We fit out milk tea kiosks, and the staff who carry cups from the machines to the counter are the hardest to find. We need a six-axis robot arm on a floor stand, with a gripper for our cup, to do that carrying.

1. Volume is 400 a year. Works cost is at most €8,000, without the control cabinet.
2. It carries 3 kg at the tool flange, with the load's centre up to 50 mm ahead of it.
3. The wrist centre reaches 550 mm from the base axis, and the base turns 140° each way.
4. A 140° swing with full load takes 1 s at most. It returns to a position within ±0.1 mm.
5. It makes 1,000 cup moves a day, indoors. Splashed drink must not reach drives or wiring.
6. Our cup weighs 0.7 kg full. Its rim is 95 mm across, its wall 88 mm just below the rim and 82 mm a further 30 mm down. It must not be squeezed.
7. If power or air fails, the arm stays up and the cup stays held.
8. The tool face follows ISO 9409-1-31.5-4-M5, so that other tools fit.
9. The kiosk floor has four M12 anchors on a 215 mm square. The stand covers at most 300 x 300 mm and puts the arm's foot 300 mm above the floor. Without the stand, the arm must fit our tables, which have four M8 threads on a 130 mm square.
10. Arm and gripper weigh at most 25 kg without the stand, for lifting by two people.
11. Our cabinet supplies 200 V servo power, 24 V and the stop circuit. The kiosk has air at 6 bar. Motor wiring must not hang where cups can catch.
12. The arm knows its position each morning without a homing run.
13. Kiosk guards keep people out of its reach.
14. The maker is a small machine builder with its own machine shop. Tooling that pays back only over thousands of pieces is out, and assembly is by hand.

## Design

**What the load asks of each axis**

1. The worst pose is the arm straight out and level. I take links of 305 mm and 295 mm, with the flange 80 mm beyond the wrist. At J2 the load gives 3 x 9.81 x 0.73 = 21 N m. The links, estimated at 5.9, 1.8, 1.9 and 1.0 kg, add about 32, so J2 holds 53 N m.
2. J3 holds about 21 N m by the same sum. J4 and J5 hold about 4 N m with the wrist bent square.
3. J1 carries no weight but must swing it. The stretched arm and load have about 3.3 kg m², and the geared-up rotor about 3.

**Six joints without play**

4. All axes have strain wave reducers. One arcminute of play at J1 would move a load 755 mm out by 0.22 mm, more than the whole ±0.1 mm band, which rules out ordinary planetary gears.

| Axis | Need, N m | Rated / peak | Speed |
|---|---|---|---|
| J1 | swing only | 67 / 110 | 270°/s |
| J2 | 53 | 67 / 110 | 200°/s |
| J3 | 21 | 24 / 54 | 270°/s |
| J4 | 4 | 7.7 / 16 | 320°/s |
| J5 | 4 | 7.7 / 16 | 320°/s |
| J6 | load off its axis | 4.8 / 12 | 450°/s |

5. The reducers are size 25 for J1 and J2, size 20 for J3 and size 14 for the rest. The J1 and J2 motor gives 1.25 N m, or 125 N m through 100:1 before losses.

**Fitting drives into a short base and a narrow shoulder**

6. A housed motor is the cheap choice at J1. Even a 200 W one is 97 mm long, and with a 37 mm reducer it needs 134 mm. The base has 124 mm between bottom plate and output face, and the cables need the centre. I therefore build a hollow module from a frameless motor, thin brake and ring encoder, 105 mm long with its end plate; the plugs take about 11 mm more.
7. J2 uses the same module, which halves the variety of the dearest unit. It is 98 mm across and goes in through the turret's 100 mm bore.
8. J4 has a smaller module of the same kind, because the cables pass through it too.
9. J3 and J5 have housed servo motors lying across the links, with 1:1 toothed belts. On the joint axis, J3's motor and reducer would take 127 mm of a 128 mm wide elbow and leave no room for the housing between the cheeks. J5 and J6 use the same 50 W motor size.

**Forks, so that cables pass opposite the gears**

10. Turret, upper arm and forearm are forks. The reducer drives at the far cheek, and a hollow hub with a ball bearing supports the near one. Bores of 74, 40 and 23 mm carry the wiring. A single-sided joint would have to pass it through hollow reducers at J2, J3 and J5 as well.
11. The reducer locates each axis endways. Each support bearing has 0.5 mm of float, so the two do not fight. It stands at an open gap, so its seals rub on the inner ring; seals that stay clear of it would leave a 0.2 mm slit for drink.
12. The gripper's air tube and signal lead run inside to the elbow and outside from there, in a spiral. The J4 tube has a 9 mm bore and already holds two 4 mm looms.
13. Power and encoder lines have separate looms. Plugs under the elbow cover let everything beyond J3 come off as one unit without rewiring.

**A stop that gives way and can be replaced**

14. J1 has a mechanical stop at 167°, beyond its ±165° range. A steel dog meets a soft 16 mm pin from 25 to 38 mm above its seat, 31.5 mm on average. The pin yields at 235 x 402 / 31.5 = 3.0 kN; at 62 mm radius that is 186 N m, against the drive's peak of 110. After a runaway the pin is drawn out through the turret and replaced.

**Holding a cup without squeezing it**

15. A spring closes the gripper and air opens it, so lost air leaves the cup held. The jaws end on the gripper's own stop, which takes the spring force. Upper pads fit the 88 mm wall and carry the rim; lower pads fit the 82 mm wall and keep the cup upright.

**Making 400 a year**

- **Turret, upper arm, elbow housing, gear case, neck, forearm:** A356 sand castings, mostly with 4.5 mm basic walls and draft, milled at the seats. The upper arm from solid would start as a block of about 17 kg. Die casting needs six costly tools.
- **Base:** grey iron sand casting, which puts its weight low.
- **Wrist body:** milled 6061. Its block weighs only 0.7 kg, so a pattern is not worth having.
- **Covers:** ABS mouldings with draft, 2.5 mm walls and sunk screw wells. One forearm cover serves both sides.
- **Motor cans, hubs, output plate, adapters:** turned 6061. Cans, hubs and output plate have their fits cut in one chucking. The tool flange is stainless, the rotor shafts are C45 with ground journals, and the cable tubes and shoulder liner are acetal.
- **Plates, clamps, brackets:** laser-cut DC01, bent where needed.
- **Gaskets and pads:** cut from foam, rubber and silicone sheet.
- **Gripper mount, fingers, extension:** milled or sawn 6061, anodised.
- **Stop pin and dog:** turned S235 and milled C45.
- **Battery board:** FR4.
- **Stand:** welded S235. The column is 160 x 3 mm square tube. A moment of 110 N m tilts it 0.02 mrad, or about 0.014 mm at a load 755 mm out.
- **Bought:** reducers, motors, brakes, encoders, bearings, belts, pulleys, connectors, gripper, battery cells, silicone plugs and screws.

**Putting it together, and getting back in**

1. Build the three modules on the bench.
2. Fit J1's module and the wired connector plate in the base, draw the looms up the tube, close the bottom with its plate bedded in silicone sealant, and bolt the base to the stand.
3. Screw on the turret from above, and bed the deck plate in sealant.
4. Set the upper arm in the fork, fit liner, bearing and hub, pass the looms, then push in J2's module from the far side.
5. Build elbow, gear case, neck, forearm and wrist on the bench, and hang them in the upper arm.
6. Fit the J3 reducer, bearing, hub and motor, pull the motor plate by its eye to tension the belt, tighten, and join the plugs.
7. Slide in the battery drawer, zero the axes with gauges, plug the gauge holes, then fit covers and tool. Run a bead of sealant along the butt ends of the elbow covers.

The encoder battery comes out at the rear by two screws, with the connector left in place. Belts are reached by taking off one cover; at the elbow its bead of sealant is cut first and renewed afterwards. To change the stop pin, the deck plate is cut loose, and then bedded in fresh sealant.

**Against the brief**

- **Cost:** not costed, so the €8,000 limit is not shown to be kept; the parts list must be priced from quotes before release. The shared module, shared motor size, sand castings and laser-cut plates serve it.
- **Payload:** the rated torques cover it by calculation. J3 is the tightest, at 21 of 24 N m. Castings and reducer bearings are to be tested under load.
- **Reach and turn:** met, at 25 + 305 + 296 = 626 mm against 550, and ±165° against 140°. The 296 is the forearm's 295 mm with its 25 mm offset at the elbow.
- **Swing:** about 0.8 s by calculation at peak torque; to be tested.
- **Repeatability and 1,000 moves a day:** to be tested. J2's looms bend tightest at the ends of travel; their radius there has to be worked out and compared with what the cores bear.
- **Splashes:** missed until an arm has passed a splash test to IPX4, which must come before release; till then it is rated IP30. Gaskets close the cover rims and the battery hatch. The butt ends of the elbow covers, the deck plate and the bottom plate are set in neutral silicone sealant. A plain 1 mm gap at J1 would let a splash in from the side, so a skirt on the turret hangs 4 mm over the base's rim. The zeroing holes that lead inside have silicone plugs, and the support bearings have rubbing seals.
- **Cup:** held without air, and without power if the kiosk's air valve then vents, which the buyer has to confirm. The pads fit the nominal wall without play, so a larger cup would be squeezed. We need the cup's tolerance from the buyer, and must open the pads' bores to its upper limit; that real cups are not squeezed is then to be tested. Another cup size needs other pads.
- **Power loss:** every axis has a brake. J2's holds 1.3 x 100 = 130 N m against 53. Those in the bought J3, J5 and J6 motors are to be confirmed. J3 and J5 hold through their belts, so a broken belt would let them drop, even onto someone cleaning or servicing the stopped arm. Safe servicing is therefore missed. Before release the arm needs a prop, and a manual that has forearm and tool rested on it before such work. Where the prop can stand in the kiosk, and how it bears forearm and tool at once, have still to be worked out; the model does not have it.
- **Tool face:** met, with four M5 threads and a 5 mm pin hole on 31.5 mm, a 40 mm rim and a 20 mm recess.
- **Floor and tables:** met, with a 260 mm plate where 300 is allowed, 14 mm holes on 215 mm, a height of 300 mm and 9 mm foot holes on 130 mm.
- **Mass:** 34.1 kg in all less 11.7 kg of stand gives 22.4 kg against 25, an estimate to be weighed.
- **Supplies and wiring:** met, as long as the cabinet's drives also feed the encoders with 5.1 V, a question still open with the buyer. Motor wiring is inside the arm, and the main cable leaves at the rear of the base; the gripper's tube and lead still hang outside and could catch. They need a smooth sleeve or guard, which is not in the model yet.
- **Morning start:** met by absolute encoders, as long as the cells are good. Two of about 2.4 Ah at 0.2 mA last some 24,000 hours with the cabinet off; the manual must set when to change them.
- **Guarding:** the arm does not sense contact, so it depends on the kiosk's guards. J2 to J6 have no mechanical stops and rely on the drives' limits. Those limits must be shown to work even when a drive fails; otherwise J2 and J3 need stops too.
- **Maker's limits:** assembly is by hand, and no die-casting tools are needed. The covers need six moulds, whose payback is not costed. It must be worked out before they are ordered; any that takes thousands of pieces is out, and its cover must be made another way.

design.py (build123d, millimetres) builds the pieces and their assembly, and ends with product, the parts list, where each made piece names the folder of its shop programs. Its other words: bodies: what moves as one, the first standing still; joins: how the copies of a body hold; joints: a tree, each at 0 in the pose drawn; stops: copies that meet at the end of a range; couples: gears, screws, belts and cables; cables: drawn only; order: each copy with the way it comes from, and how far; show: about six seconds of the product at work; stands: false if it is held, hung or bolted down; mounted: what a wall, door or bench holds; yearly: how many are made in a year; spec: the ratings, loads, sizes and flows of such a product; drives: what moves each axis; tools: tool points with their payload; unit: two parts of one bought reducer or screw. Part 1 of 5:

FILE: design.py
import math
from functools import cache
from types import SimpleNamespace as Sizes

from build123d import *


# ---- Axes and pose
PEDESTAL_H = 300
SHOULDER_X, SHOULDER_Z = 25, 260
UPPER_L, ELBOW_OFFSET, FORE_L, FLANGE_X = 305, 25, 295, 80
UPPER_LEAN, FORE_DROP, TOOL_ROLL = 20, 85, -45

# ---- Walls, draft, play and screws
WALL, COVER_WALL, DRAFT, STOCK = 4.5, 2.5, 1.5, 1.5  # castings, covers, degrees, machining stock
GASKET_T, GASKET_GAP = 1.5, 1  # foam, free and squeezed
LEAD, SLIP, TIGHT = 0.5, 0.04, 0.02  # lead-in of seats; play of a pilot, off the shaft; grip of a pressed pin or bearing
PUSH, FLOAT = 0.02, 0.5  # play of a dowel or bearing that is pushed in by hand; end float of a support bearing, since the reducer locates each axis
CLEAR = {2.5: 2.9, 3: 3.4, 4: 4.5, 5: 5.5, 8: 9}
SINK = {2.5: 5, 3: 6, 4: 8, 5: 9.5, 8: 15}
PITCH = {2.5: 0.45, 3: 0.5, 4: 0.7, 5: 0.8, 6: 1, 8: 1.25, 10: 1.5}
CAP_HEAD = {2.5: (4.5, 2), 3: (5.5, 2.5), 4: (7, 3), 5: (8.5, 4), 8: (13, 6)}  # ISO 4762: diameter, key
BUTTON_HEAD = {3: (5.7, 2), 4: (7.6, 2.5), 5: (9.5, 3), 8: (14, 5)}  # ISO 7380
SLOT_PLAY, SLOT_LEAD = 0.3, 0.3  # of a slot whose dowel only clocks a piece: play along it, and lead-in
ZERO_D, NOTCH_W, NOTCH_L = 4, 3, 4  # each axis is zeroed by a gauge that enters a hole or notch on both sides of its joint

# ---- Pedestal
FLOOR_PLATE, FLOOR_T, FLOOR_BOLTS, FLOOR_HOLE = 260, 10, 215, 14
COLUMN, COLUMN_WALL, COLUMN_R, TOP_PLATE, TOP_T = 160, 3, 6, 180, 12

# ---- Base
FOOT, FOOT_T, FOOT_R, FOOT_BOLTS, BOLT_SEAT = 168, 14, 16, 130, 13
FOOT_PINS, PIN_D = [(32, -78.5), (-32, 78.5)], 5
DRUM_R, DRUM_H, DRUM_WALL = 80, 126, 5
BOX_X, BOX_W, BOX_TOP = -130, 96, 79
WINDOW_W, WINDOW_Z, PANEL_T, PANEL_SCREWS, GASKET_SEAT = 72, (21, 72), 3, (84, 46), (78, 57, 3.5)
BOTTOM_D, BOTTOM_Z, BOTTOM_T, BOTTOM_PCD, BOTTOM_OPEN = 144, 6, 3, 136, 126
SOCKET_Z, SOCKET_W, SOCKET_H, SOCKET_L, HOOD_L, SOCKET_SCREWS = 58, 56, 28, 22, 44, (68, 18)
BOX_PORTS, PORT_M, PORT_SEAT = [(-96, -20), (-96, 24)], 10, 16
STOP_R, STOP_PIN, BUFFER, STOP_THREAD = 62, (16, 63), (12, 15), (6, 8)  # J1 stop: a soft steel pin, the bush on its tip, which the turret's dog meets at 167 degrees, and the thread that draws it
STOP_BOSS, STOP_Z, STOP_SEAT, BASE_ZERO_Z = 36, 85, 25, 116  # the boss's width, and the mouth and depth of its seat
POST_X, POST, POST_LUG_W, POST_LUG_Z, BONDING_SCREW = -90, (8, 30), 16, (107, 117), (58, 7)  # the post keeps the gripper's leads off the turning ring
EARTH_ANGLE, EARTH_R, EARTH_Z, HUB_EARTH, WASHER_T, TERMINAL_T = 165, 45.5, 77, (54, 6), 0.8, 0.75
HATCH, HATCH_Z, HATCH_COVER, HATCH_T, HATCH_SCREWS, HATCH_SEAL = (63, 21), 31.5, (68, 23.5), 2, 73, 1  # the battery's drawer in the connector plate, and its gasket's thickness
SHELF_Z, SHELF_T, SHELF_L, SHELF_W, SHELF_SCREWS = 23.5, 2, 61, 62, [(-12, 35), (12, 35)]
CELL_D, CELL_L, PACK_AT, BOARD_AT, BOARD = 14.5, 50, (-102, -12.5), (-101, 19), (50, 24, 1.6)
BOARD_HOLES, SPACER_H, PACK_PLUG_Y, LOOM_PLUG_Y = [(-21, -8), (-21, 8), (10, -8), (10, 8)], 6, -7.7, 3.9

# Outlines run anticlockwise round circles (x, z, radius); a negative radius is a hollow.
# ---- Turret
RING_R, RING_Z, DECK_Z, LEDGE_Z, TURRET_FLOOR = 80.5, 127, 155, 157, 133
J1_SKIRT, BASE_RIM = (154.6, 122), 153  # the skirt's bore and lower edge, and the turned rim of the base inside it: they keep splashes out of the J1 gap
CHEEK_IN, CHEEK_WEB, CHEEK_OUT, CHEEK_R = 40, 50, 62, 68  # widths
CHEEK = [(SHOULDER_X, SHOULDER_Z, CHEEK_R), (86, 232, 135), (5, 100, 38.5), (7, 100, 38.5), (97, 175, -42)]
SKIRT_Z, SKIRT_SLOPE = 179, 13  # the ring rises toward the rear
SCOOP = [(110, DECK_Z), (-38, DECK_Z), (-90, 125), (-110, 125), (-110, 400), (110, 400)]  # the deck falls away where the arm swings back
GAP = [(110, CHEEK_IN), (-24, CHEEK_IN), (-44, 45), (-110, 76)]
DECK_HOLE, DECK_PLATE, DECK_T, DECK_SCREWS = 62, (7, 84, 72), 1.5, (66, 50)  # plate: middle, length, width
STOP_SLOT, DECK_TONGUE = (36, 19), (75, 44)  # the slot through which the stop pin is changed; the end and width of the plate's tongue over it
CHEEK_BORE, CHEEK_POCKET, CHEEK_FLANGE, CHEEK_PCD, CHEEK_FLANGE_T = 100, 123, 119, 109, 6
DOME = [(0, 1.8), (3, 2.4), (7, 4.8), (11, 10.5), (14.5, 19.5), (16.5, 29), (17.2, 36)]  # height over the rim, and how far the outline has drawn in
DIMPLE = (62, 108, 193, 40)  # x, y, z, radius
DOME_RIM_SCREWS, DOME_DEEP_SCREWS = [(-40, 246), (46, 183)], [(25, 313), (71, 233.5)]
ZERO_PIN_Z, ZERO_PIN_SEAT, J2_ZERO = 143, 6, (105, CHEEK_PCD / 2)  # the hole that zeroes J2 upright: angle and radius
DOG, DOG_LUG, DOG_SCREWS, DOG_THREAD = (20, 40, 8), (18, 12, 17), 26, 10  # the J1 stop's dog: its foot, let into the ring, and its lug

# ---- Upper arm
BARREL_R, ELBOW_R, ARM_EDGE = 58, 56, 9
ARM = [(0, 0, BARREL_R), (143, 150, -120), (83, 186, -60), (0, UPPER_L, ELBOW_R)]
BARREL_Y, ARM_Y, ARM_RIM, FORK_Y, FORK_WEB = 38, 64, 50, 35.5, 42
FLARE = (78, 196, 130)  # from, to, radius
CROTCH_Z = 242
SLOT = [(-80, CROTCH_Z + 10, 10), (3, 224, -18), (19 + 20, 196, 20), (80, 180, 10), (80, 380, 10), (-80, 380, 10)]
NEAR_COVER_Z, FAR_COVER_Z = 226, 150  # the far cover takes in the belt
ELBOW_SCREW_R, ELBOW_LOW_SCREWS, BELT_COVER_SCREWS = 47, [(-47, 243), (29.5, 243)], [(-47, 161), (13, 161)]
ELBOW_MOTOR_X, ELBOW_PLATE_T, ELBOW_PLATE_SCREWS = -17.5, 4, (30, 74)
J3_ZERO, LINER_D, LINER_Y, LINER_T = (30, 46.5), 93, 27.5, 2  # the hole that zeroes J3 at a right angle; the seat of the shoulder's liner
LINER_FLAT, LINER_PLAY, LINER_CORNER = 44, 0.2, 8.5  # the flat in that seat, from the axis, which drives the liner; its play, off the liner; its corners

# ---- Elbow housing, gear case and neck
HOUSING_Y, HOUSING_EDGE, HOUSING_END, HOUSING_REAR = 33.5, 12, 95, -48
HOUSING = [(0, 0, 44), (66, -30, -23), (106, 12, 30), (112, 50, 18.5), (HOUSING_REAR + 46, 23, 46)]
HOUSING_PORTS, HOUSING_EARTH, HOUSING_DATUM, HOUSING_PAD = [(59, 47), (41, 52)], (-13, 0), 18, 15  # the datum bore through the web; how far the faced sides lie inside the outline
CASE_END, NECK_X, NECK_END, CASE_BORE, CASE_SEAT, NECK_SEAT = 143, 144, 177, 58, 105, 169
CASE = [(HOUSING_END, 2 * HOUSING_Y, 86, 13), (CASE_END, 65, 73, 23)]  # x, width, height, corner radius
NECK = [(NECK_X, 65, 73, 23), (160, 89, 83, 14), (NECK_END, 100, 87, 6)]
NECK_ROOM = [(152 + STOCK, 54, 54, 26), (163, 72, 66, 30), (NECK_END + STOCK, 84, 72, 32)]
CASE_SCREWS, NECK_SCREWS, NECK_PIN_Z, NECK_FLOOR, NECK_FLOOR_D = (50, 66), (78, 66), 39, 152, 52

# ---- Forearm
FORE_X, FORE_R, FORE_Y, FORE_RIM, FORE_EDGE = NECK_END - FORE_L, 38, 60, 50, 5
FORE = [(0, 0, FORE_R), (-112, -455.5, 500), (-150, 30, 14), (-150, -30, 14), (-112, 455.5, 500)]
FORE_GAP, FORE_WEB, THROAT_X, FORE_WALL = 31.5, 41, -56, 9
LUG = [(39, 0, 3.5), (29, 0, 10)]  # on the near cheek's tip; it zeroes J5 over the notch in the wrist's nose
FORE_SCREWS = [(x, side * z) for x, z in ((-101, 38.5), (-63, 37), (-27, 35), (15, 29)) for side in (1, -1)]
WRIST_PLATE_T, WRIST_PLATE_SCREWS = 3, (12, 57)
NECK_PIN_SEAT = (3 + PUSH, 6)  # width and depth of the hole and the slot for the neck's dowels

# ---- Wrist and tool
WRIST_Y, WRIST_H, WRIST_EDGE, WRIST_BACK, NOSE_X, NOSE_END, NOSE_D = 30, 52, 8, -28, 23, 42, 60
MOTOR_POCKET, POCKET_R, LEAD_WAY, LEAD_WAY_X, CAP_H, CAP_EDGE, CAP_SCREWS, ADAPTER_T = 39, 4, 8, 10, 21, 7, (49, 24), 5.5
NOSE_SLOT, NOSE_SLOT_X, NOSE_SLOT_DEPTH = (17, 5), 35, 3
NOSE_STEP, NOSE_EDGE = NOSE_END - 1.3, 0.3  # the step stays clear of the motor adapter's skirt, so that the nose's end alone bears
FLANGE_D, FLANGE_PCD, FLANGE_RECESS, FLANGE_PIN_DEPTH = 40, 31.5, (20, 6), 7  # ISO 9409-1-31.5-4-M5
TOOL_D, TOOL_T, TOOL_LIP, BAR, BAR_R, BAR_L, BAR_SEAT, BAR_PCD = 48, 9, 3, 20, 2.5, 68, 1, 17
TOOL_PIN_L, TOOL_PIN_SEAT = 12, (PIN_D + PUSH, 5.5)  # the pin stands in the flange; width and depth of its slot in the adapter
AIR_D, AIR_ANGLE, AIR_SWIVEL, AIR_RING = 4, 45, 80, (4, 1.5)  # the air runs inside the extension
MOUNT_T, GRIP_W, GRIP_H, GRIP_L, GRIP_SCREWS, GRIP_SEAT = 8, 48, 24, 33, (16.5, 40), 24
RAIL_T, JAW_L, JAW_T, JAW_H, JAW_Y, JAW_STROKE, JAW_SCREWS = 4, 17, 8, 10, 15, 10, (5, 12.5)
FINGER_T, FINGER_H, FINGER_R = 5, 10, 6
CUP_X, CUP_WALL = 76, (88, 82)  # the kiosk's cup with the 95 rim: its middle from the rail, and its wall under the rim and at the lower pads
CRADLE_R, CRADLE_ANGLE, FINGER_ANGLE = 47, 35, 50  # a finger's arc: inner radius, and how far it runs ahead of the cup's middle and behind it
PAD_H, PAD_ROWS, PAD_ANGLE, BLADE_X = 8, 30, 30, 47

# ---- Drives. A gear's own z is 0 at its output face; the motor lies toward -z.
GEAR_25 = Sizes(od=98, pcd=88, n=12, m=4, body=78, length=37, flange=8, proud=4, out=66, out_t=14, out_pcd=50, out_n=12, out_m=4, bore=24, hub=54, thread=11, ring=(74, 1.5))
GEAR_20 = Sizes(od=82, pcd=74, n=12, m=3, body=66, length=30, flange=6, proud=3, out=54, out_t=11, out_pcd=40, out_n=12, out_m=3, bore=19, hub=30, thread=8, sink=3)
GEAR_14 = Sizes(od=56, pcd=49, n=8, m=3, body=43, length=22, flange=6, proud=2.5, out=35, out_t=8, out_pcd=28, out_n=8, out_m=3, bore=12, hub=34, thread=7, ring=(41, 1))
GEAR_J6 = Sizes(**{**vars(GEAR_14), "out_m": 2.5})
BEARING_17, BEARING_30, BEARING_50, BEARING_80 = (17, 26, 5), (30, 42, 7), (50, 65, 7), (80, 96, 8)
LARGE = Sizes(gear=GEAR_25, stator=70, stack=18, stack_z=-48, coil=5, coil_in=56, air=51, slots=18, rotor=40, over=2, hub_z=-39.5, hub_pcd=48, can=77, can_flange=4,
              can_edge=5.5, wall_z=-72.5, bearing=BEARING_30, brake=56, brake_pcd=50, brake_m=3, flats=27.3, disc_seat=27, lead_r=31, lead_d=4, socket_r=19.5, tube=(22, 19, 36))
SMALL = Sizes(gear=GEAR_14, stator=40, stack=16, stack_z=-34.5, coil=3.5, coil_in=29, air=27, slots=12, rotor=20, over=1, hub_z=-23.5, hub_pcd=28.5, can=43, can_flange=3,
              can_edge=0.5, wall_z=-55, bearing=BEARING_17, brake=39, brake_pcd=33, brake_m=2.5, flats=14.4, disc_seat=14, lead_r=17, lead_d=3, socket_r=12, tube=(11, 9, 22))
BRAKE_T, ENCODER_T, DISC_GAP, CAN_LIP, HUB_T, GEAR_PILOT, TUBE_RECESS, GUIDE_T = 14, 6, 0.8, 2, 3, 2, 1.5, 3
DISC_PLAY = 0.1  # at each flat of a rotor shaft, so that the brake's disc floats
GEAR_WALL, GEAR_SEAL, GEAR_RACE, MOTOR_PILOT, END_THREAD, AIR_GAP = 3, 2, 1.2, 2.5, 9, 0.6
SERVO_60 = Sizes(frame=60, pcd=70, m=4, n=4, flange=6, pilot=50, length=97, cap=44, cap_l=28, deck=20, shaft=11, shaft_l=14, end_m=4)
SERVO_38 = Sizes(frame=38, pcd=45, m=3, n=2, flange=5, pilot=30, length=88, cap=34, cap_l=23, deck=13, shaft=8, shaft_l=12, end_m=3)
ELBOW_BELT = Sizes(teeth=30, centres=105, width=9, start=6.6, servo=SERVO_60)  # start: from the motor's face to the pulley
WRIST_BELT = Sizes(teeth=24, centres=84, width=6, start=6.6, servo=SERVO_38)
BELT_PITCH, BELT_BACK, BELT_LAND, PULLEY_RIM, PULLEY_PLAY, PULLEY_WEB = 3, 0.8, 0.38, 0.8, 0.6, 1.4  # HTD 3M
SET_SCREW_L, PULL_EYE = 5, 4
J1_Z, J2_Y, J4_X = 130, 60, 146  # output faces
J3_Y = FORK_WEB + GEAR_20.flange - GEAR_20.length
J5_Y = FORE_WEB + GEAR_14.flange - GEAR_14.length
J6_X = NOSE_END + ADAPTER_T + GEAR_14.length
J1_SEAT, J2_SEAT = (face - GEAR_25.length - LARGE.can_flange for face in (J1_Z, J2_Y))
J4_SEAT = J4_X - GEAR_14.length + GEAR_14.flange
ELBOW_MOTOR_Z = UPPER_L - math.sqrt(ELBOW_BELT.centres**2 - ELBOW_MOTOR_X**2)
BELT_ANGLE = math.degrees(math.atan2(ELBOW_MOTOR_Z - UPPER_L, ELBOW_MOTOR_X))
PLATE_T, ELBOW_HUB_T, WRIST_HUB_T = 7, 4, 3
GROMMET_HOLE, GROMMET_T, WRIST_HUB_SCREWS = 18, 2, (45, 20)

# ---- Plugs and sockets. A socket stands on z = 0 with its mouth at the origin, looking along x; side is that of its foot.
PLUG = Sizes(socket=15, nose=7, grip=8, wire=6, wall=0.8, entry=3, barb=0.5, foot=6.6, foot_t=2.5)
POWER, FEEDBACK = Sizes(w=10, h=7, side=1), Sizes(w=8, h=5.5, side=-1)
LOOM_POWER, LOOM_FEEDBACK, LOOM_SIGNAL = Sizes(w=14.5, h=9.5, side=1), Sizes(w=14, h=6.5, side=-1), Sizes(w=6, h=5.5, side=-1)
COUPLER = Sizes(w=8.2, side=1, ends=(-12, 16), entry=12)  # the push-in coupler of the air tube
PAIR_SPAN, CLIP_X, CLIP_W, PLUG_PLATE_T = 12.5, 14.5, 7, 2
SHOULDER_PAIR_X, WRIST_PAIR, ELBOW_BREAK = 2, (-48.5, -11), [(-6.3, -56), (-21, -56), (10.8, -63.5), (18.3, -56)]  # the break: power, encoders, signals, air
J2_LEADS, TAIL_D, WRIST_LOOM, MAIN_CABLE = (4.5, 3.5), 3, 4, 14  # diameters: J2's two looms, the leads of the small motors, the looms in the J4 tube

# ---- Harness. Each line: diameter, lane across the clamps of base and turret, angle round the middle of the J1 tube, and place on the connector's insert.
HARNESS = {"J2 encoder": (J2_LEADS[1], -16.1, 245, (4, -4)), "J2 power": (J2_LEADS[0], -11.9, 200, (-16, 4)), "J3 power": (4, -7.4, 155, (-11, 4)), "J3 encoder": (3.5, -3.4, 285, (9, -4)),
           "forearm encoder": (4.5, 0.8, 110, (14, -4)), "forearm power": (5, 5.8, None, (-6, 4)), "air": (4, 10.5, 60, None), "signals": (3.5, 14.4, 330, None), "earth": (2.2, 17.4, 15, (17, 5))}
# The lines that pass J3: lane across the elbow's clamp, place in its hub, and place on the tie bracket.
ELBOW_LINES = {"forearm power": (-6.3, (-2, 1), (0.5, 2.5)), "signals": (10.8, (2, 4), (5, 1.75)), "air": (15.8, (6.5, 3), (3.8, 5.4)), "forearm encoder": (-16, (-5, -3.5), (-4.5, 2.25))}
CLAMP_SPAN, CLAMP_W, CLAMP_IN, CLAMP_H, CLAMP_T, CLAMP_PAD, CLAMP_SQUEEZE = 52, 12, 38, 9, 2, 10, 1.2
BASE_CLAMP_X, SHOULDER_CLAMP_Z, ELBOW_CLAMP_Z = -36, -46, -26.5
BRACKET_T, TIE_W, TIE_T, TIE_EDGE = 1.5, 3.6, 1.2, 2.5  # the edge is what a bracket keeps beside a tie
ELBOW_TIES, ELBOW_FORK, ELBOW_SEAT = (23, 41), 33, 6  # along the J4 axis, with the splices between the ties; the seat lies so far below the axis
NECK_TIE, NECK_FORK, NECK_BRACKET_R, NECK_BRACKET_W, NECK_BRACKET_SCREWS = 168, 173, 21.5, 8, (35, 65)


# ================================================================ Helpers
UP, DOWN, FAR, NEAR, AHEAD, BACK = Rot(0, 0, 0), Rot(180, 0, 0), Rot(-90, 0, 0), Rot(90, 0, 0), Rot(0, 90, 0), Rot(0, -90, 0)
HIGH = (Align.CENTER, Align.CENTER, Align.MAX)
CUT = Mode.SUBTRACT


def turned(angle, r=1):
    return Vector(r * math.cos(math.radians(angle)), r * math.sin(math.radians(angle)))


def circle_of(pcd, count, start=0):
    return [tuple(turned(start + k * 360 / count, pcd / 2))[:2] for k in range(count)]


def corners(w, h, x=0, y=0):
    return [(x + a * w / 2, y + b * h / 2) for a, b in ((1, 1), (-1, 1), (-1, -1), (1, -1))]


def across(y, side=1):
    """The plane at y on the far (1) or near (-1) side, with x and z as its own axes."""
    return Plane.XZ.offset(-side * y)


def outline(circles, inset=0):
    """The face that a band round the circles encloses, drawn in by inset."""
    centres, radii = [Vector(x, z) for x, z, _ in circles], [r - inset for _, _, r in circles]
    normals = []
    for k, centre in enumerate(centres):
        way = centres[(k + 1) % len(centres)] - centre
        lean = math.asin((radii[(k + 1) % len(radii)] - radii[k]) / way.length)
        normals.append(turned(math.degrees(math.atan2(way.Y, way.X) - lean) - 90))
    for k, (_, _, r) in enumerate(circles):
        if r > 0 and radii[k] < 1:  # a corner that the inset would swallow keeps a radius of 1
            centres[k] += (normals[k - 1] + normals[k]) * ((radii[k] - 1) / (1 + normals[k - 1].dot(normals[k])))
            radii[k] = 1
    edges = []
    for k, (centre, r) in enumerate(zip(centres, radii)):
        start, end, before = centre + normals[k - 1] * r, centre + normals[k] * r, normals[k - 1]
        edges.append(Edge.make_tangent_arc(start, Vector(-before.Y, before.X), end))
        edges.append(Edge.make_line(end, centres[(k + 1) % len(centres)] + normals[k] * radii[(k + 1) % len(radii)]))
    return Face(Wire(edges))


def drafted(circles, half, inset=0, edge=0):
    """An outline drawn to both sides of the parting at y = 0, with draft and rounded edges."""
    with BuildPart() as slab:
        extrude(Plane.XZ * outline(circles, inset), half, both=True, taper=DRAFT)
        if edge:
            rims = slab.edges().group_by(Axis.Y)
            fillet(rims[0] + rims[-1], edge)
    return slab.part


def block(x, y, z):
    """A box between pairs of coordinates."""
    return Solid.make_box(*(abs(b - a) for a, b in (x, y, z)), Plane((min(x), min(y), min(z))))


def rod(d, y0, y1, x=0, z=0):
    """A cylinder along y."""
    return Solid.make_cylinder(d / 2, abs(y1 - y0), Plane((x, min(y0, y1), z), z_dir=(0, 1, 0)))


def disc(d, z0, z1, x=0, y=0):
    """A cylinder along z."""
    return Solid.make_cylinder(d / 2, abs(z1 - z0), Plane((x, y, min(z0, z1))))


def shaft(d, x0, x1, y=0, z=0):
    """A cylinder along x."""
    return Solid.make_cylinder(d / 2, abs(x1 - x0), Plane((min(x0, x1), y, z), z_dir=(1, 0, 0)))


def chamfered(profile):
    """The corners (diameter, z) of a turned profile as (r, z); a third number chamfers that corner."""
    points, out = [Vector(d / 2, z) for d, z, *_ in profile], []
    for k, (point, (_, _, *size)) in enumerate(zip(points, profile)):
        near = (points[k - 1], points[(k + 1) % len(points)])
        out += [point + (other - point).normalized() * size[0] for other in near] if size else [point]
    return [(round(p.X, 3), round(p.Y, 3)) for p in out]


def revolved(profile):
    with BuildPart() as body:
        with BuildSketch(Plane.XZ):
            Polygon(*chamfered(profile), align=None)
        revolve(axis=Axis.Z)
    return body.part


def on_side(y, points, side=1):
    """Places on the face at y of the far (1) or near (-1) side, looking out, from (x, z)."""
    return [Pos(x, side * y, z) * (FAR if side > 0 else NEAR) for x, z in points]


def on_end(x, points, way=AHEAD):
    """Places on the face at x, from (y, z)."""
    return [Pos(x, y, z) * way for y, z in points]


def on_top(z, points, way=UP):
    """Places on the face at z, from (x, y)."""
    return [Pos(x, y, z) * way for x, y in points]


def feature(kind, name, places, d, depth, over=0, lead=0, through=False):
    """Round features that go depth into the face at each place; over is the metal that stands above that face."""
    return Sizes(kind=kind, name=name, places=places, d=d, depth=depth, over=over, lead=lead, through=through)


def tapped(name, places, m, depth, through=False):
    return feature("tap", name, places, m, depth, through=through)


def drilled(name, places, d, depth, through=True):
    return feature("drill", name, places, d, depth, through=through)


def reamed(name, places, d, depth, through=False):
    return feature("ream", name, places, d, depth, lead=0.3, through=through)


def sunk(name, places, d, depth=0, over=0):
    return feature("sink", name, places, d, depth, over)


def bored(name, places, d, depth, over=0, through=False, lead=LEAD):
    return feature("bore", name, places, d, depth, over, lead, through)


def pocketed(name, places, d, depth=0, over=0, through=False):
    return feature("pocket", name, places, d, depth, over, through=through)


def cutter(f):
    """What one such feature takes away. Threads are plain; a blind one is drilled 2.5 pitches deeper."""
    profile = [(0, f.over), (f.d + 2 * f.lead, f.over)] + [(f.d + 2 * f.lead, 0)] * bool(f.lead and f.over) + [(f.d, -f.lead)] * bool(f.lead) + [(f.d, -f.depth)]
    if f.kind == "tap" and not f.through:
        profile += [(f.d - PITCH[f.d], -f.depth), (f.d - PITCH[f.d], -f.depth - 2.5 * PITCH[f.d])]
    if f.kind == "ream" and not f.through:
        profile += [(f.d - 0.2, -f.depth), (f.d - 0.2, -f.depth - 0.6)]
    return revolved(profile + [(0, profile[-1][1])]).solid()


def machine(features):
    """Cuts the features into the part that is being built."""
    for f in features:
        tool = cutter(f)
        add([place * tool for place in f.places], mode=CUT)


def gear_holes(g, start=0, out=False):
    return circle_of(g.out_pcd, g.out_n, start) if out else circle_of(g.pcd, g.n, start)


def zero_notch(place):
    """A milled slot that runs out along the place's x."""
    with BuildSketch() as slot:
        with Locations((8, 0)):
            SlotCenterToCenter(16, NOTCH_W)
    return place * Solid.extrude(slot.face(), (0, 0, -NOTCH_L))


def clocking_outline(width):
    with BuildSketch() as slot:
        SlotCenterToCenter(SLOT_PLAY, width)
    return slot.face()


def clocking_slot(place, width, depth):
    """A dowel's blind slot, with its lead-in. It lies along the place's x, in line with the pilot or dowel that centres the piece."""
    with BuildPart() as slot:
        extrude(clocking_outline(width), -depth)
        extrude(clocking_outline(width + 2 * SLOT_LEAD), -SLOT_LEAD, taper=45)
    return place * slot.part


def polar(angle, r):
    return circle_of(2 * r, 1, angle)


def moved(points, x, y):
    return [(a + x, b + y) for a, b in points]


# ================================================================ Pedestal
FOOT_HOLES = corners(FOOT_BOLTS, FOOT_BOLTS)
TOP_PLATE_HOLES = [tapped("foot bolts", on_top(TOP_T, FOOT_HOLES), 8, TOP_T, True), reamed("dowels", on_top(TOP_T, FOOT_PINS), PIN_D - TIGHT, TOP_T, True)]


def make_floor_plate():
    with BuildPart() as plate:
        with BuildSketch():
            RectangleRounded(FLOOR_PLATE, FLOOR_PLATE, 20)
            with Locations(*corners(FLOOR_BOLTS, FLOOR_BOLTS)):
                Circle(FLOOR_HOLE / 2, mode=CUT)
            Circle(50, mode=CUT)
        extrude(amount=FLOOR_T)
    return plate.part


def make_column():
    with BuildPart() as column:
        with BuildSketch():
            RectangleRounded(COLUMN, COLUMN, COLUMN_R)
            RectangleRounded(COLUMN - 2 * COLUMN_WALL, COLUMN - 2 * COLUMN_WALL, COLUMN_R - COLUMN_WALL, mode=CUT)
        extrude(amount=PEDESTAL_H - FLOOR_T - TOP_T)
    return column.part


def make_top_plate():
    with BuildPart() as plate:
        with BuildSketch():
            RectangleRounded(TOP_PLATE, TOP_PLATE, FOOT_R)
        extrude(amount=TOP_T)
        machine(TOP_PLATE_HOLES)
    return plate.part


# ================================================================ Base
BOX_MID = (FOOT_T + BOX_TOP) / 2
PANEL_HOLES, BOTTOM_HOLES = corners(*PANEL_SCREWS, 0, BOX_MID), circle_of(BOTTOM_PCD, 4, 45)
BASE_EARTH = circle_of(2 * EARTH_R, 1, EARTH_ANGLE)[0]
BONDING_SEAT = on_end(FOOT / 2 - 1, [BONDING_SCREW])
BASE_FEATURES = [
    pocketed("bottom plate recess", on_top(0, [(0, 0)], DOWN), BOTTOM_D + 1, BOTTOM_Z),
    tapped("bottom plate screws", on_top(BOTTOM_Z, BOTTOM_HOLES, DOWN), 4, 6.5),
    drilled("foot bolts", on_top(0, FOOT_HOLES, DOWN), CLEAR[8], FOOT_T),
    reamed("dowel", on_top(0, FOOT_PINS[:1], DOWN), PIN_D + PUSH, FOOT_T, True),
    sunk("earth seat", on_top(EARTH_Z, [BASE_EARTH], DOWN), 10, over=2),
    sunk("bolt seats", on_top(BOLT_SEAT, FOOT_HOLES), SINK[8], over=2),
    pocketed("boss top", on_top(J1_SEAT + 12, [(0, 0)]), GEAR_25.od + 7, over=17),
    bored("J1 gear seat", on_top(J1_SEAT + 12, [(0, 0)]), GEAR_25.od, 12),
    pocketed("J1 motor passage", on_top(J1_SEAT, [(0, 0)]), LARGE.can + 2, 11, through=True),
    tapped("J1 gear screws", on_top(J1_SEAT, gear_holes(GEAR_25)), 4, 11, True),
    tapped("earth screw", on_top(J1_SEAT, [BASE_EARTH]), 4, J1_SEAT - EARTH_Z + STOCK, True),
    sunk("stop pin's mouth", on_top(STOP_Z, [(0, -STOP_R)]), STOP_PIN[0] + 2, over=18),
    reamed("stop pin", on_top(STOP_Z, [(0, -STOP_R)]), STOP_PIN[0], STOP_SEAT),
    reamed("lead post", on_top(POST_LUG_Z[1], [(POST_X, 0)]), POST[0] - TIGHT, POST_LUG_Z[1] - POST_LUG_Z[0], True),
    sunk("bonding seat", BONDING_SEAT, 9, over=2),
    tapped("bonding screw", BONDING_SEAT, 4, 7.5),
    reamed("zero hole", on_end(DRUM_R - STOCK, [(0, BASE_ZERO_Z)]), PIN_D, DRUM_WALL + 1, True),
    sunk("port seats", on_top(BOX_TOP - 0.5, BOX_PORTS), PORT_SEAT, over=1),
    tapped("ports", on_top(BOX_TOP - 0.5, BOX_PORTS), PORT_M, 5, True),
    tapped("connector plate screws", on_end(BOX_X, PANEL_HOLES, BACK), 4, 9, True)]


def post_rib():
    """It stands on the box; a core takes its lower part away, and leaves the lug."""
    with BuildPart() as rib:
        with BuildSketch(Plane.XY.offset(BOX_TOP)):
            SlotCenterPoint((3 - DRUM_R, 0), (POST_X, 0), POST_LUG_W + 1)
        extrude(amount=POST_LUG_Z[1] - BOX_TOP, taper=1)
    return rib.part


def base_outside():
    with BuildPart() as skin:
        with BuildSketch(Plane.XY.offset(FOOT_T)):
            RectangleRounded(FOOT, FOOT, FOOT_R)
        extrude(amount=-FOOT_T - STOCK, taper=DRAFT)
        with BuildSketch(Plane.XY.offset(FOOT_T)):
            Circle(DRUM_R)
        extrude(amount=DRUM_H + STOCK - FOOT_T, taper=1)
        fillet(skin.edges().filter_by(GeomType.CIRCLE).filter_by_position(Axis.Z, FOOT_T, FOOT_T).sort_by(SortBy.RADIUS)[-1], 2)
        with BuildSketch(Plane.XY.offset(FOOT_T)):
            Rectangle(2 * STOCK - BOX_X, BOX_W, align=(Align.MAX, Align.CENTER))
        box = extrude(amount=BOX_TOP - FOOT_T, taper=1, mode=Mode.PRIVATE).solid()
        add(box.fillet(3, box.edges().filter_by(Axis.X).group_by(Axis.Z)[-1]))
    return skin.part


def base_room():
    inside, low, top = 2 * (DRUM_R - DRUM_WALL), J1_SEAT - 11, J1_SEAT + 12 + STOCK
    with BuildPart() as room:
        add(revolved([(0, -15), (inside - 9, -15), (inside - 9, BOTTOM_Z - STOCK), (BOTTOM_OPEN, BOTTOM_Z - STOCK), (BOTTOM_OPEN, 17, 1), (inside, 17, 2), (inside - 2, low + 3, 3),
                      (104, low + 3), (100, low), (LARGE.can - 1, low), (LARGE.can - 1, J1_SEAT + STOCK), (GEAR_25.od - 3, J1_SEAT + STOCK), (GEAR_25.od - 3, top), (108, top, 1),
                      (111, J1_SEAT - 2, 2), (inside - 3, J1_SEAT - 2, 3), (inside - 4, DRUM_H + 15), (0, DRUM_H + 15)]))
        with BuildSketch(Plane.XY.offset(STOP_Z)):
            with Locations((0, -DRUM_R)):
                RectangleRounded(STOP_BOSS, 2 * (DRUM_R - STOP_R) + STOP_PIN[0] + 12, 14)
        extrude(amount=-STOP_SEAT - 8, mode=CUT)
        add(disc(8.5, EARTH_Z - STOCK, low + 1, *BASE_EARTH), mode=CUT)
        with BuildSketch(Plane.YZ.offset(BOX_X + 9)):
            with Locations((0, BOX_MID)):
                RectangleRounded(BOX_W - 2 * DRUM_WALL - 1, BOX_TOP - FOOT_T - 2 * DRUM_WALL, 3)
        extrude(amount=70)
        with BuildSketch(Plane.YZ.offset(BOX_X - 15)):
            with Locations((0, sum(WINDOW_Z) / 2)):
                RectangleRounded(WINDOW_W, WINDOW_Z[1] - WINDOW_Z[0], 2)
        extrude(amount=30)
    return room.part


def dowel_slot():  # the second dowel only clocks the base
    x, y = FOOT_PINS[1]
    with BuildSketch() as slot:
        with Locations((x, y)):
            SlotCenterToCenter(0.6, PIN_D + PUSH, rotation=math.degrees(math.atan2(y, x)))
    return slot.face()


def make_base():
    with BuildPart() as base:
        add([base_outside(), post_rib() & block((BOX_X, 0), (-BOX_W, BOX_W), POST_LUG_Z)])
        add(base_room(), mode=CUT)
        add(block((BOX_X, 100), (-100, 100), (0, DRUM_H)), mode=Mode.INTERSECT)  # faced: foot, rim, box
        add(ring(2 * DRUM_R + 2, BASE_RIM, J1_SKIRT[1] - 1, DRUM_H + 1), mode=CUT)  # turned for the turret's skirt
        with BuildSketch(Plane.YZ.offset(BOX_X)):
            with Locations((0, BOX_MID)):
                RectangleRounded(*GASKET_SEAT)
        extrude(amount=GASKET_GAP, mode=CUT)
        extrude(dowel_slot(), FOOT_T + 1, mode=CUT)
        machine(BASE_FEATURES)
    return base.part


# It stands loose in its seat, under the turret's floor. With J1 at -90 degrees and the deck plate off, it is drawn through the turret's slot by a screw in its tip.
BUFFER_Z = STOP_PIN[1] - BUFFER[1]
STOP_PIN_PROFILE = [(0, 0), (STOP_PIN[0] - SLIP, 0, 1), (STOP_PIN[0] - SLIP, BUFFER_Z, 0.3), (BUFFER[0] - SLIP, BUFFER_Z), (BUFFER[0] - SLIP, STOP_PIN[1], LEAD), (0, STOP_PIN[1])]
STOP_PIN_HOLES = [tapped("drawing thread", on_top(STOP_PIN[1], [(0, 0)]), *STOP_THREAD)]


def make_stop_pin():
    return turned_piece(STOP_PIN_PROFILE, STOP_PIN_HOLES)


CLAMP_HOLES = [(-CLAMP_SPAN / 2, 0), (CLAMP_SPAN / 2, 0)]
CLAMP_DRILLING = [drilled("screws", on_top(CLAMP_T, CLAMP_HOLES), CLEAR[3], CLAMP_T)]
BASE_CLAMP_HOLES = [(BASE_CLAMP_X, y) for y, _ in CLAMP_HOLES]
BOTTOM_PLATE_HOLES = [tapped("clamp screws", on_top(BOTTOM_T, BASE_CLAMP_HOLES), 3, BOTTOM_T, True)]


def make_bottom_plate():
    with BuildPart() as plate:
        with BuildSketch():
            Circle(BOTTOM_D / 2)
            with Locations(*BOTTOM_HOLES):
                Circle(CLEAR[4] / 2, mode=CUT)
        extrude(amount=BOTTOM_T)
        machine(BOTTOM_PLATE_HOLES)
    return plate.part


# The connector plate and its gasket lie flat: their x is the base's y, their y its z.
PANEL = (BOX_W - 3, BOX_TOP - FOOT_T - 2, 3)
SOCKET_HOLES, HATCH_HOLES = corners(*SOCKET_SCREWS, 0, SOCKET_Z), [(side * HATCH_SCREWS / 2, HATCH_Z) for side in (1, -1)]
CONNECTOR_PLATE_HOLES = [tapped("connector and hatch screws", on_top(PANEL_T, SOCKET_HOLES + HATCH_HOLES), 3, PANEL_T, True)]


def make_connector_plate():
    with BuildPart() as plate:
        with BuildSketch():
            with Locations((0, BOX_MID)):
                RectangleRounded(*PANEL)
            with Locations((0, SOCKET_Z)):
                RectangleRounded(SOCKET_W - 5, SOCKET_H - 7, 2, mode=CUT)
            with Locations(*PANEL_HOLES):
                Circle(CLEAR[4] / 2, mode=CUT)
            with Locations((0, HATCH_Z)):
                RectangleRounded(*HATCH, 1, mode=CUT)
        extrude(amount=PANEL_T)
        machine(CONNECTOR_PLATE_HOLES)
    return plate.part


def make_battery_hatch(t=HATCH_T):  # it draws out with shelf, pack and board, and the connector stays in place
    with BuildPart() as hatch:
        with BuildSketch():
            with Locations((0, HATCH_Z)):
                RectangleRounded(*HATCH_COVER, 2)
                SlotCenterToCenter(HATCH_SCREWS, 8)
            with Locations(*HATCH_HOLES, *SHELF_SCREWS):
                Circle(CLEAR[3] / 2, mode=CUT)
        extrude(amount=t)
    return hatch.part


def make_hatch_gasket():  # it has the hatch's outline and holes, and lies under all of it
    return make_battery_hatch(HATCH_SEAL)


def make_connector_gasket():
    with BuildPart() as gasket:
        with BuildSketch():
            with Locations((0, BOX_MID)):
                RectangleRounded(GASKET_SEAT[0] - 0.4, GASKET_SEAT[1] - 0.4, GASKET_SEAT[2])
                RectangleRounded(WINDOW_W + 1, WINDOW_Z[1] - WINDOW_Z[0] + 1, 2, mode=CUT)
        extrude(amount=GASKET_T)
    return gasket.part


SHELF_X, SHELF_TOP, SHELF_LEG = BOX_X - PANEL_T, SHELF_Z + SHELF_T, 41
SPACER_HOLES = moved(BOARD_HOLES, *BOARD_AT)
TIE_SLOT, TIE_SLOTS = (6, 2.5), [(PACK_AT[0], PACK_AT[1] + side * (CELL_D + 0.6)) for side in (1, -1)]
SHELF_HOLES = [tapped("board spacers", on_top(SHELF_TOP, SPACER_HOLES), 3, SHELF_T, True), tapped("shelf screws", on_end(SHELF_X, SHELF_SCREWS, BACK), 3, SHELF_T, True)]


def make_battery_shelf():
    with BuildPart() as shelf:
        with BuildSketch(Plane.XZ):
            with BuildLine():
                FilletPolyline((SHELF_X + SHELF_T / 2, SHELF_LEG), (SHELF_X + SHELF_T / 2, SHELF_Z + SHELF_T / 2), (SHELF_X + SHELF_L, SHELF_Z + SHELF_T / 2), radius=1.5 * SHELF_T)
            trace(line_width=SHELF_T)
        extrude(amount=SHELF_W / 2, both=True)
        with BuildSketch(Plane.XY.offset(SHELF_Z)):
            with Locations(*TIE_SLOTS):
                Rectangle(*TIE_SLOT)
        extrude(amount=SHELF_T, mode=CUT)
        machine(SHELF_HOLES)
    return shelf.part


def make_battery_board():
    with BuildPart() as board:
        with BuildSketch():
            Rectangle(*BOARD[:2])
            with Locations(*BOARD_HOLES):
                Circle(1.6, mode=CUT)
        extrude(amount=BOARD[2])
    return board.part


def make_harness_clamp():
    half, foot, top = (CLAMP_IN + CLAMP_T) / 2, CLAMP_SPAN / 2 + 4.5, CLAMP_H + CLAMP_T / 2
    with BuildPart() as clamp:
        with BuildSketch(Plane.XZ):
            with BuildLine():
                FilletPolyline((-foot, CLAMP_T / 2), (-half, CLAMP_T / 2), (-half, top), (half, top), (half, CLAMP_T / 2), (foot, CLAMP_T / 2), radius=1.5 * CLAMP_T)
            trace(line_width=CLAMP_T)
        extrude(amount=CLAMP_W / 2, both=True)
        machine(CLAMP_DRILLING)
    return clamp.part


# A pad of 70 Shore rubber has a hollow for each line, as deep as the line less the squeeze. With the strap screwed hard down it is pressed by 15 to 23 %,
# and holds the earth lead with 20 N, a 3.5 line with 40 and the 5 loom with 75; the strap then bears 400 N.
def scalloped_pad(lanes):
    with BuildPart() as pad:
        with BuildSketch():
            Rectangle(CLAMP_IN - 0.4, CLAMP_H, align=(Align.CENTER, Align.MIN))
            fillet(vertices().group_by(Axis.Y)[-1], CLAMP_T)
            Rectangle(CLAMP_IN, min(HARNESS[name][0] for name in lanes) - 1, mode=CUT)  # it bears on the lines, not on their seat
            for name, lane in lanes.items():
                d = HARNESS[name][0]
                with Locations((lane, d - CLAMP_SQUEEZE)):
                    Circle(d / 2 + 1.5, align=(Align.CENTER, Align.MAX), mode=CUT)
        extrude(amount=CLAMP_PAD)
    return pad.part


def make_clamp_pad():
    return scalloped_pad({name: line[1] for name, line in HARNESS.items()})


def make_elbow_clamp_pad():
    return scalloped_pad({name: line[0] for name, line in ELBOW_LINES.items()})


# ================================================================ Turret
SHOULDER = (SHOULDER_X, SHOULDER_Z)
PLATE_HOLES, HUB_HOLES = circle_of(CHEEK_PCD, 6), circle_of(CHEEK_PCD, 4, 45)
DECK_HOLES, DOG_HOLES = corners(*DECK_SCREWS, DECK_PLATE[0]), [(0, side * DOG_SCREWS / 2) for side in (1, -1)]
DOG_SEAT, DOG_SEAT_HOLES = Pos(0, STOP_R, RING_Z) * Rot(0, 0, 90), [(x, STOP_R) for _, x in DOG_HOLES]
TURRET_FEATURES = [
    bored("J1 output pilot", on_top(RING_Z, [(0, 0)], DOWN), GEAR_25.out, J1_Z - RING_Z),
    pocketed("cable way", on_top(J1_Z, [(0, 0)], DOWN), 30, PLATE_T + STOCK, through=True),
    drilled("J1 output screws", on_top(J1_Z, gear_holes(GEAR_25, out=True), DOWN), CLEAR[4], PLATE_T + STOCK),
    tapped("stop dog", on_top(RING_Z + DOG[2], DOG_SEAT_HOLES, DOWN), 5, DOG_THREAD, True),
    sunk("screw seats", on_top(J1_Z + PLATE_T, gear_holes(GEAR_25, out=True)), SINK[4], over=2),
    tapped("deck plate screws", on_top(DECK_Z, DECK_HOLES), 3, WALL, True),
    reamed("zero pin", on_end(RING_R, [(0, ZERO_PIN_Z)]), PIN_D - TIGHT, ZERO_PIN_SEAT),
    reamed("J2 zero hole", on_side(CHEEK_WEB, moved(polar(*J2_ZERO), *SHOULDER)), ZERO_D, CHEEK_WEB - CHEEK_IN, True),
    *[f for side, holes in ((1, PLATE_HOLES), (-1, HUB_HOLES)) for f in (
        pocketed("flange pocket", on_side(CHEEK_OUT, [SHOULDER], side), CHEEK_POCKET, CHEEK_OUT - CHEEK_WEB),
        bored("shoulder bore", on_side(CHEEK_WEB, [SHOULDER], side), CHEEK_BORE, CHEEK_WEB - CHEEK_IN, through=True),
        tapped("flange screws", on_side(CHEEK_WEB, moved(holes, *SHOULDER), side), 5, CHEEK_WEB - CHEEK_IN, True),
        tapped("cover screws", on_side(CHEEK_OUT, DOME_RIM_SCREWS, side), 4, 8))]]


def cover_ledge(side, stock=0):
    """The room that a shoulder cover takes above the ring."""
    with BuildPart() as ledge:
        with BuildSketch(Plane.YZ):
            Polygon(*[(side * y, z) for y, z in ((CHEEK_OUT + stock, LEDGE_Z + stock), (100, LEDGE_Z + stock * 0.3), (100, 400), (CHEEK_OUT + stock, 400))], align=None)
        extrude(amount=110, both=True)
    return ledge.part


def turret_outside():
    with BuildPart() as skin:
        add(disc(2 * RING_R, J1_SKIRT[1] - 2 * STOCK, 230))
        split(bisect_by=Plane(Pos(0, 0, SKIRT_Z) * Rot(-DRAFT, SKIRT_SLOPE, 0)), keep=Keep.BOTTOM)
        fillet(skin.faces().sort_by(Axis.Z)[-1].edges(), 4)
        split(bisect_by=Plane.XZ, keep=Keep.BOTTOM)
        mirror(about=Plane.XZ)
        add(drafted(CHEEK, CHEEK_OUT + STOCK) - block((-99, 99), (-99, 99), (0, RING_Z + 10)))
        add([cover_ledge(side, STOCK) for side in (1, -1)], mode=CUT)
        extrude(Plane.XZ * Face(Wire.make_polygon(corners(300, 100, 0, J1_SKIRT[1] - 2 * STOCK - 50))), 100, both=True, taper=-1, mode=CUT)
    return skin.part


def turret_gap(grow=0):
    """The room of the upper arm between the cheeks; grow lowers its floor and sets back its flanks."""
    with BuildPart() as gap:
        extrude(Plane.XZ * Face(Wire.make_polygon(moved(SCOOP, 0, -grow))), 100, both=True)
        with BuildSketch():
            Polygon(*moved(GAP, 0, grow), *[(x, -y - grow) for x, y in GAP[::-1]], align=None)
        extrude(amount=400, mode=Mode.INTERSECT)
    return gap.part


def turret_room():
    ceiling, boss, core = DECK_Z - WALL, J1_Z + PLATE_T + STOCK, J1_SKIRT[0] - 2 * STOCK
    with BuildPart() as room:
        add(revolved([(0, RING_Z - 15), (core, RING_Z - 15), (core, RING_Z - STOCK), (27, RING_Z - STOCK), (27, boss), (64, boss), (74, TURRET_FLOOR), (2 * (RING_R - WALL), TURRET_FLOOR, 2), (2 * (RING_R - WALL), ceiling, 2),
                      (DECK_HOLE, ceiling), (DECK_HOLE, DECK_Z + 5), (0, DECK_Z + 5)]))
        add(block((-100, -38), (-100, 100), (100, 200)) & turret_gap(WALL + 0.7), mode=CUT)
        add([block((-DOG[1] / 2 - 6, DOG[1] / 2 + 6), (STOP_R - DOG[0] / 2 - 4, RING_R), (RING_Z, RING_Z + DOG[2] + 4)), shaft(12, RING_R - 11, RING_R, 0, ZERO_PIN_Z)], mode=CUT)
        add([disc(12, RING_Z, RING_Z + DOG[2] + DOG_THREAD, x, y) for x, y in DOG_SEAT_HOLES], mode=CUT)
        for side in (1, -1):
            pocket = extrude(across(CHEEK_IN + 5, side) * outline(CHEEK, 6.5), 35, dir=(0, side, 0), mode=Mode.PRIVATE) & block((-24, 99), (-99, 99), (ceiling - 5, 215))
            pocket -= [block((-99, 99), (side * (CHEEK_OUT - 4), side * 99), (0, LEDGE_Z + 5)), rod(CHEEK_POCKET - 1, 0, side * (CHEEK_WEB + STOCK), *SHOULDER)]
            pocket -= [rod(11, -99, 99, x, z) for x, z in DOME_RIM_SCREWS]
            add([pocket, rod(CHEEK_POCKET - 2 * STOCK, side * (CHEEK_WEB + STOCK), side * 80, *SHOULDER), rod(CHEEK_BORE - 2 * STOCK, side * 30, side * 60, *SHOULDER)])
    return room.part


def dog_foot(play=0):
    with BuildSketch() as foot:
        RectangleRounded(DOG[0] + play, DOG[1] + play, 4.5 + play / 2)
    return foot.face()


def stop_slot():
    with BuildSketch() as slot:
        with Locations((STOP_R, 0)):
            SlotOverall(*STOP_SLOT, rotation=90)
    return slot.face()


def make_turret():
    with BuildPart() as turret:
        add(turret_outside())
        add(turret_gap(), mode=CUT)
        add(turret_room(), mode=CUT)
        add([cover_ledge(1), cover_ledge(-1), block((-99, 99), (-99, 99), (100, J1_SKIRT[1])), disc(J1_SKIRT[0], 100, RING_Z)], mode=CUT)  # faced, inside the skirt too
        extrude(DOG_SEAT * dog_foot(0.1), DOG[2], mode=CUT)
        extrude(Pos(0, 0, RING_Z) * stop_slot(), DECK_Z - RING_Z, mode=CUT)
        machine(TURRET_FEATURES)
    return turret.part


DOG_DRILLING = [drilled("screws", on_top(DOG[2], DOG_HOLES), CLEAR[5], DOG[2])]


def dog_lug():
    with BuildSketch() as lug:
        RectangleRounded(*DOG_LUG[:2], 1)
    return lug.face()


def make_stop_dog():
    with BuildPart() as dog:
        extrude(dog_foot(), DOG[2])
        extrude(dog_lug(), DOG[2] + DOG_LUG[2])
        machine(DOG_DRILLING)
    return dog.part

def make_deck_plate():
    with BuildPart() as plate:
        with BuildSketch():
            with Locations((DECK_PLATE[0], 0)):
                RectangleRounded(*DECK_PLATE[1:], 10)
            RectangleRounded(*DECK_TONGUE, 10, align=(Align.MIN, Align.CENTER))
            with Locations(*DECK_HOLES):
                Circle(CLEAR[3] / 2, mode=CUT)
        extrude(amount=DECK_T)
    return plate.part


# ================================================================ Upper arm: z runs from the shoulder to the elbow
ELBOW = (0, UPPER_L)
ELBOW_COVER_SCREWS = moved(circle_of(2 * ELBOW_SCREW_R, 6, 0)[:4], *ELBOW) + ELBOW_LOW_SCREWS
ARM_COVER_SCREWS = {-1: ELBOW_COVER_SCREWS, 1: ELBOW_COVER_SCREWS + BELT_COVER_SCREWS}
ARM_COVER_Z = {-1: NEAR_COVER_Z, 1: FAR_COVER_Z}
ELBOW_HUB_HOLES = corners(CLAMP_SPAN, -2 * ELBOW_CLAMP_Z)
J3_CLOCK = BELT_ANGLE + 180 / GEAR_20.n  # the belt passes between the gear's screws
MOTOR_PLATE_HOLES = corners(*ELBOW_PLATE_SCREWS, ELBOW_MOTOR_X, ELBOW_MOTOR_Z)
MOTOR_PADS = [(ELBOW_MOTOR_X, ELBOW_MOTOR_Z + side * ELBOW_PLATE_SCREWS[1] / 2, ELBOW_PLATE_SCREWS[0] + 13, 9) for side in (1, -1)]  # x, z, length, width
GATE_FLAT = 0.6  # where the gate is milled off the barrel
LINER_LIP = 2 * LINER_FLAT - 1
UPPER_ARM_FEATURES = [
    bored("J2 gear seat", on_side(BARREL_Y, [(0, 0)]), GEAR_25.od, BARREL_Y - J2_SEAT),
    pocketed("J2 motor passage", on_side(J2_SEAT, [(0, 0)]), LARGE.can + 2, 10, through=True),
    tapped("J2 gear screws", on_side(J2_SEAT, gear_holes(GEAR_25)), 4, 10, True),
    bored("shoulder bearing seat", on_side(BARREL_Y, [(0, 0)], -1), BEARING_80[1] - TIGHT, BEARING_80[2]),
    pocketed("liner's lip", on_side(LINER_Y, [(0, 0)], -1), LINER_LIP, 1.5, through=True),
    reamed("J2 zero hole", on_side(BARREL_Y, polar(*J2_ZERO)), ZERO_D, 6),
    reamed("J3 zero hole", on_side(FORK_WEB - 1, moved(polar(*J3_ZERO), *ELBOW)), ZERO_D, FORK_WEB - 1 - FORK_Y, True),
    tapped("J3 gear screws", on_side(FORK_WEB, moved(gear_holes(GEAR_20, J3_CLOCK), *ELBOW)), 3, FORK_WEB - FORK_Y, True),
    tapped("elbow hub screws", on_side(FORK_WEB, moved(ELBOW_HUB_HOLES, *ELBOW), -1), 3, FORK_WEB - FORK_Y, True),
    tapped("motor plate screws", on_side(FORK_WEB, MOTOR_PLATE_HOLES), 4, 7.5),
    *[f for side in (1, -1) for f in (
        pocketed("flange seat", on_side(FORK_WEB, [ELBOW], side), GEAR_20.od + 2, over=ARM_RIM - FORK_WEB),
        bored("elbow bore", on_side(FORK_WEB, [ELBOW], side), GEAR_20.body, FORK_WEB - FORK_Y, through=True),
        tapped("cover screws", on_side(ARM_RIM, ARM_COVER_SCREWS[side], side), 3, 7))]]


@cache
def arm_skin(inset=0):
    start, end, r = FLARE
    flank = [(BARREL_Y - 20, -90, 20), (BARREL_Y + r, start, -r), (ARM_Y - r, end, r), (ARM_Y - 20, 400, 20)]
    with BuildPart() as skin:
        add(drafted(ARM, ARM_Y + 5, inset))
        extrude(Plane.YZ * outline(flank + [(-y, z, r) for y, z, r in flank[::-1]], inset), 100, both=True, mode=Mode.INTERSECT)
        seams = [e for f in skin.faces() if abs(f.normal_at().Y) > 0.7 for e in f.edges()]
        fillet([e for e in seams if seams.count(e) == 1], ARM_EDGE - inset)
    return skin.part


def arm_cover_space(side, rim, back=0, lean=0):
    """All that lies outside the rim, from the cover's end on; lean drafts that end."""
    z = ARM_COVER_Z[side] + back
    with BuildPart() as space:
        with BuildSketch(Plane.YZ):
            Polygon(*[(side * y, z) for y, z in ((rim, z), (rim + 40, z + 40 * math.tan(math.radians(lean))), (rim + 40, 400), (rim, 400))], align=None)
        extrude(amount=99, both=True)
    return space.part


def arm_slot(grow=0, half=FORK_Y):
    with BuildPart() as slot:
        extrude(Plane.XZ * outline(SLOT, -grow), half, both=True)
    return slot.part


def upper_arm_outside():
    with BuildPart() as skin:
        add(arm_skin())
        add([arm_cover_space(side, ARM_RIM + STOCK, STOCK, -3) for side in (1, -1)], mode=CUT)
    return skin.part


def upper_arm_room():
    pad, lip = FORK_WEB + STOCK, BARREL_Y - BEARING_80[2]
    with BuildPart() as room:
        add(arm_skin(WALL))
        add(arm_slot(WALL, FORK_WEB - 1), mode=CUT)
        add([rod(2 * BARREL_R - 3, J2_SEAT - 10, 60), rod(2 * BARREL_R - 3, 4 - lip, -60), rod(GEAR_20.od + 1, -pad, pad, *ELBOW)], mode=CUT)
        add(rod(11, BARREL_Y - 11, 60, *polar(*J2_ZERO)[0]), mode=CUT)
        for x, z, length, width in MOTOR_PADS:
            add(block((-70, 40), (FORK_WEB - 12, FORK_WEB - 1), (z - width / 2, z + width / 2)) - arm_slot(), mode=CUT)
            add(block((x - length / 2, x + length / 2), (FORK_WEB - 5, pad), (z - width / 2, z + width / 2)), mode=CUT)
        add([rod(10, side * (FORK_WEB - 4), side * 70, x, z) for side in (1, -1) for x, z in ARM_COVER_SCREWS[side]], mode=CUT)
        add([rod(GEAR_25.od - 2 * STOCK, J2_SEAT + STOCK, BARREL_Y + 14), rod(LARGE.can - 1, 0, BARREL_Y), rod(LINER_LIP - 2 * STOCK, -BARREL_Y - 14, 0)])
        add(rod(GEAR_20.body - 2 * STOCK, -ARM_RIM, ARM_RIM, *ELBOW))
    return room.part


def liner_seat():
    with BuildSketch() as seat:
        Circle(LINER_D / 2)
        split(bisect_by=Plane.XZ.offset(LINER_FLAT), keep=Keep.BOTTOM)
        fillet(seat.vertices().group_by(Axis.Y)[0], LINER_CORNER)
    return seat.face()


def make_upper_arm():
    with BuildPart() as arm:
        add(upper_arm_outside())
        add(arm_slot(), mode=CUT)
        add(upper_arm_room(), mode=CUT)
        add([arm_cover_space(1, ARM_RIM), arm_cover_space(-1, ARM_RIM), block((-30, 30), (-50, 50), (-70, GATE_FLAT - BARREL_R))], mode=CUT)  # faced
        add([block((x - length / 2, x + length / 2), (FORK_WEB, FORK_WEB + 2), (z - width / 2, z + width / 2)) for x, z, length, width in MOTOR_PADS], mode=CUT)
        machine(UPPER_ARM_FEATURES)
        extrude(across(LINER_Y, -1) * liner_seat(), BARREL_Y - BEARING_80[2] - LINER_Y, dir=(0, -1, 0), mode=CUT)
    return arm.part


def motor_holes(servo):
    return circle_of(servo.pcd, servo.n, 45)


def motor_plate(servo, t, width, height, ears, slots, m, turn, eye):
    """The plate round a motor's pilot, with ears along y. A spring balance in its eye tensions the belt, and the screws in its slots then hold it."""
    with BuildPart() as plate:
        with BuildSketch():
            RectangleRounded(width, height, 4)
            RectangleRounded(*ears, 4)
            Circle(servo.pilot / 2 + 0.1, mode=CUT)
            with Locations(*corners(*slots)):
                SlotCenterToCenter(2.5, CLEAR[m], rotation=turn, mode=CUT)
            with Locations(eye):
                Circle(PULL_EYE / 2 + 3.5)
                Circle(PULL_EYE / 2, mode=CUT)
        extrude(amount=t)
        machine(motor_plate_holes(servo, t))
    return plate.part


def motor_plate_holes(servo, t):
    return [tapped("motor screws", on_top(t, motor_holes(servo)), servo.m, t, True)]


def make_elbow_motor_plate():
    return motor_plate(SERVO_60, ELBOW_PLATE_T, SERVO_60.frame, SERVO_60.frame + 1, (ELBOW_PLATE_SCREWS[0] + 12, ELBOW_PLATE_SCREWS[1] + 14), ELBOW_PLATE_SCREWS, 4, 90,
                       (0, ELBOW_PLATE_SCREWS[1] / 2))


def make_wrist_motor_plate():
    return motor_plate(SERVO_38, WRIST_PLATE_T, SERVO_38.frame + 4, SERVO_38.frame + 4, (WRIST_PLATE_SCREWS[0] + 13, WRIST_PLATE_SCREWS[1] + 10), WRIST_PLATE_SCREWS, 3, 0,
                       (SERVO_38.frame / 2 + 4, 0))


# ================================================================ Elbow housing, gear case and neck: x runs along the forearm
CASE_HOLES, NECK_HOLES, NECK_PINS = corners(*CASE_SCREWS), corners(*NECK_SCREWS), [(0, NECK_PIN_Z), (0, -NECK_PIN_Z)]
J3_WEB, SPIGOT_L, HOUSING_OPEN = 6, 3, 50
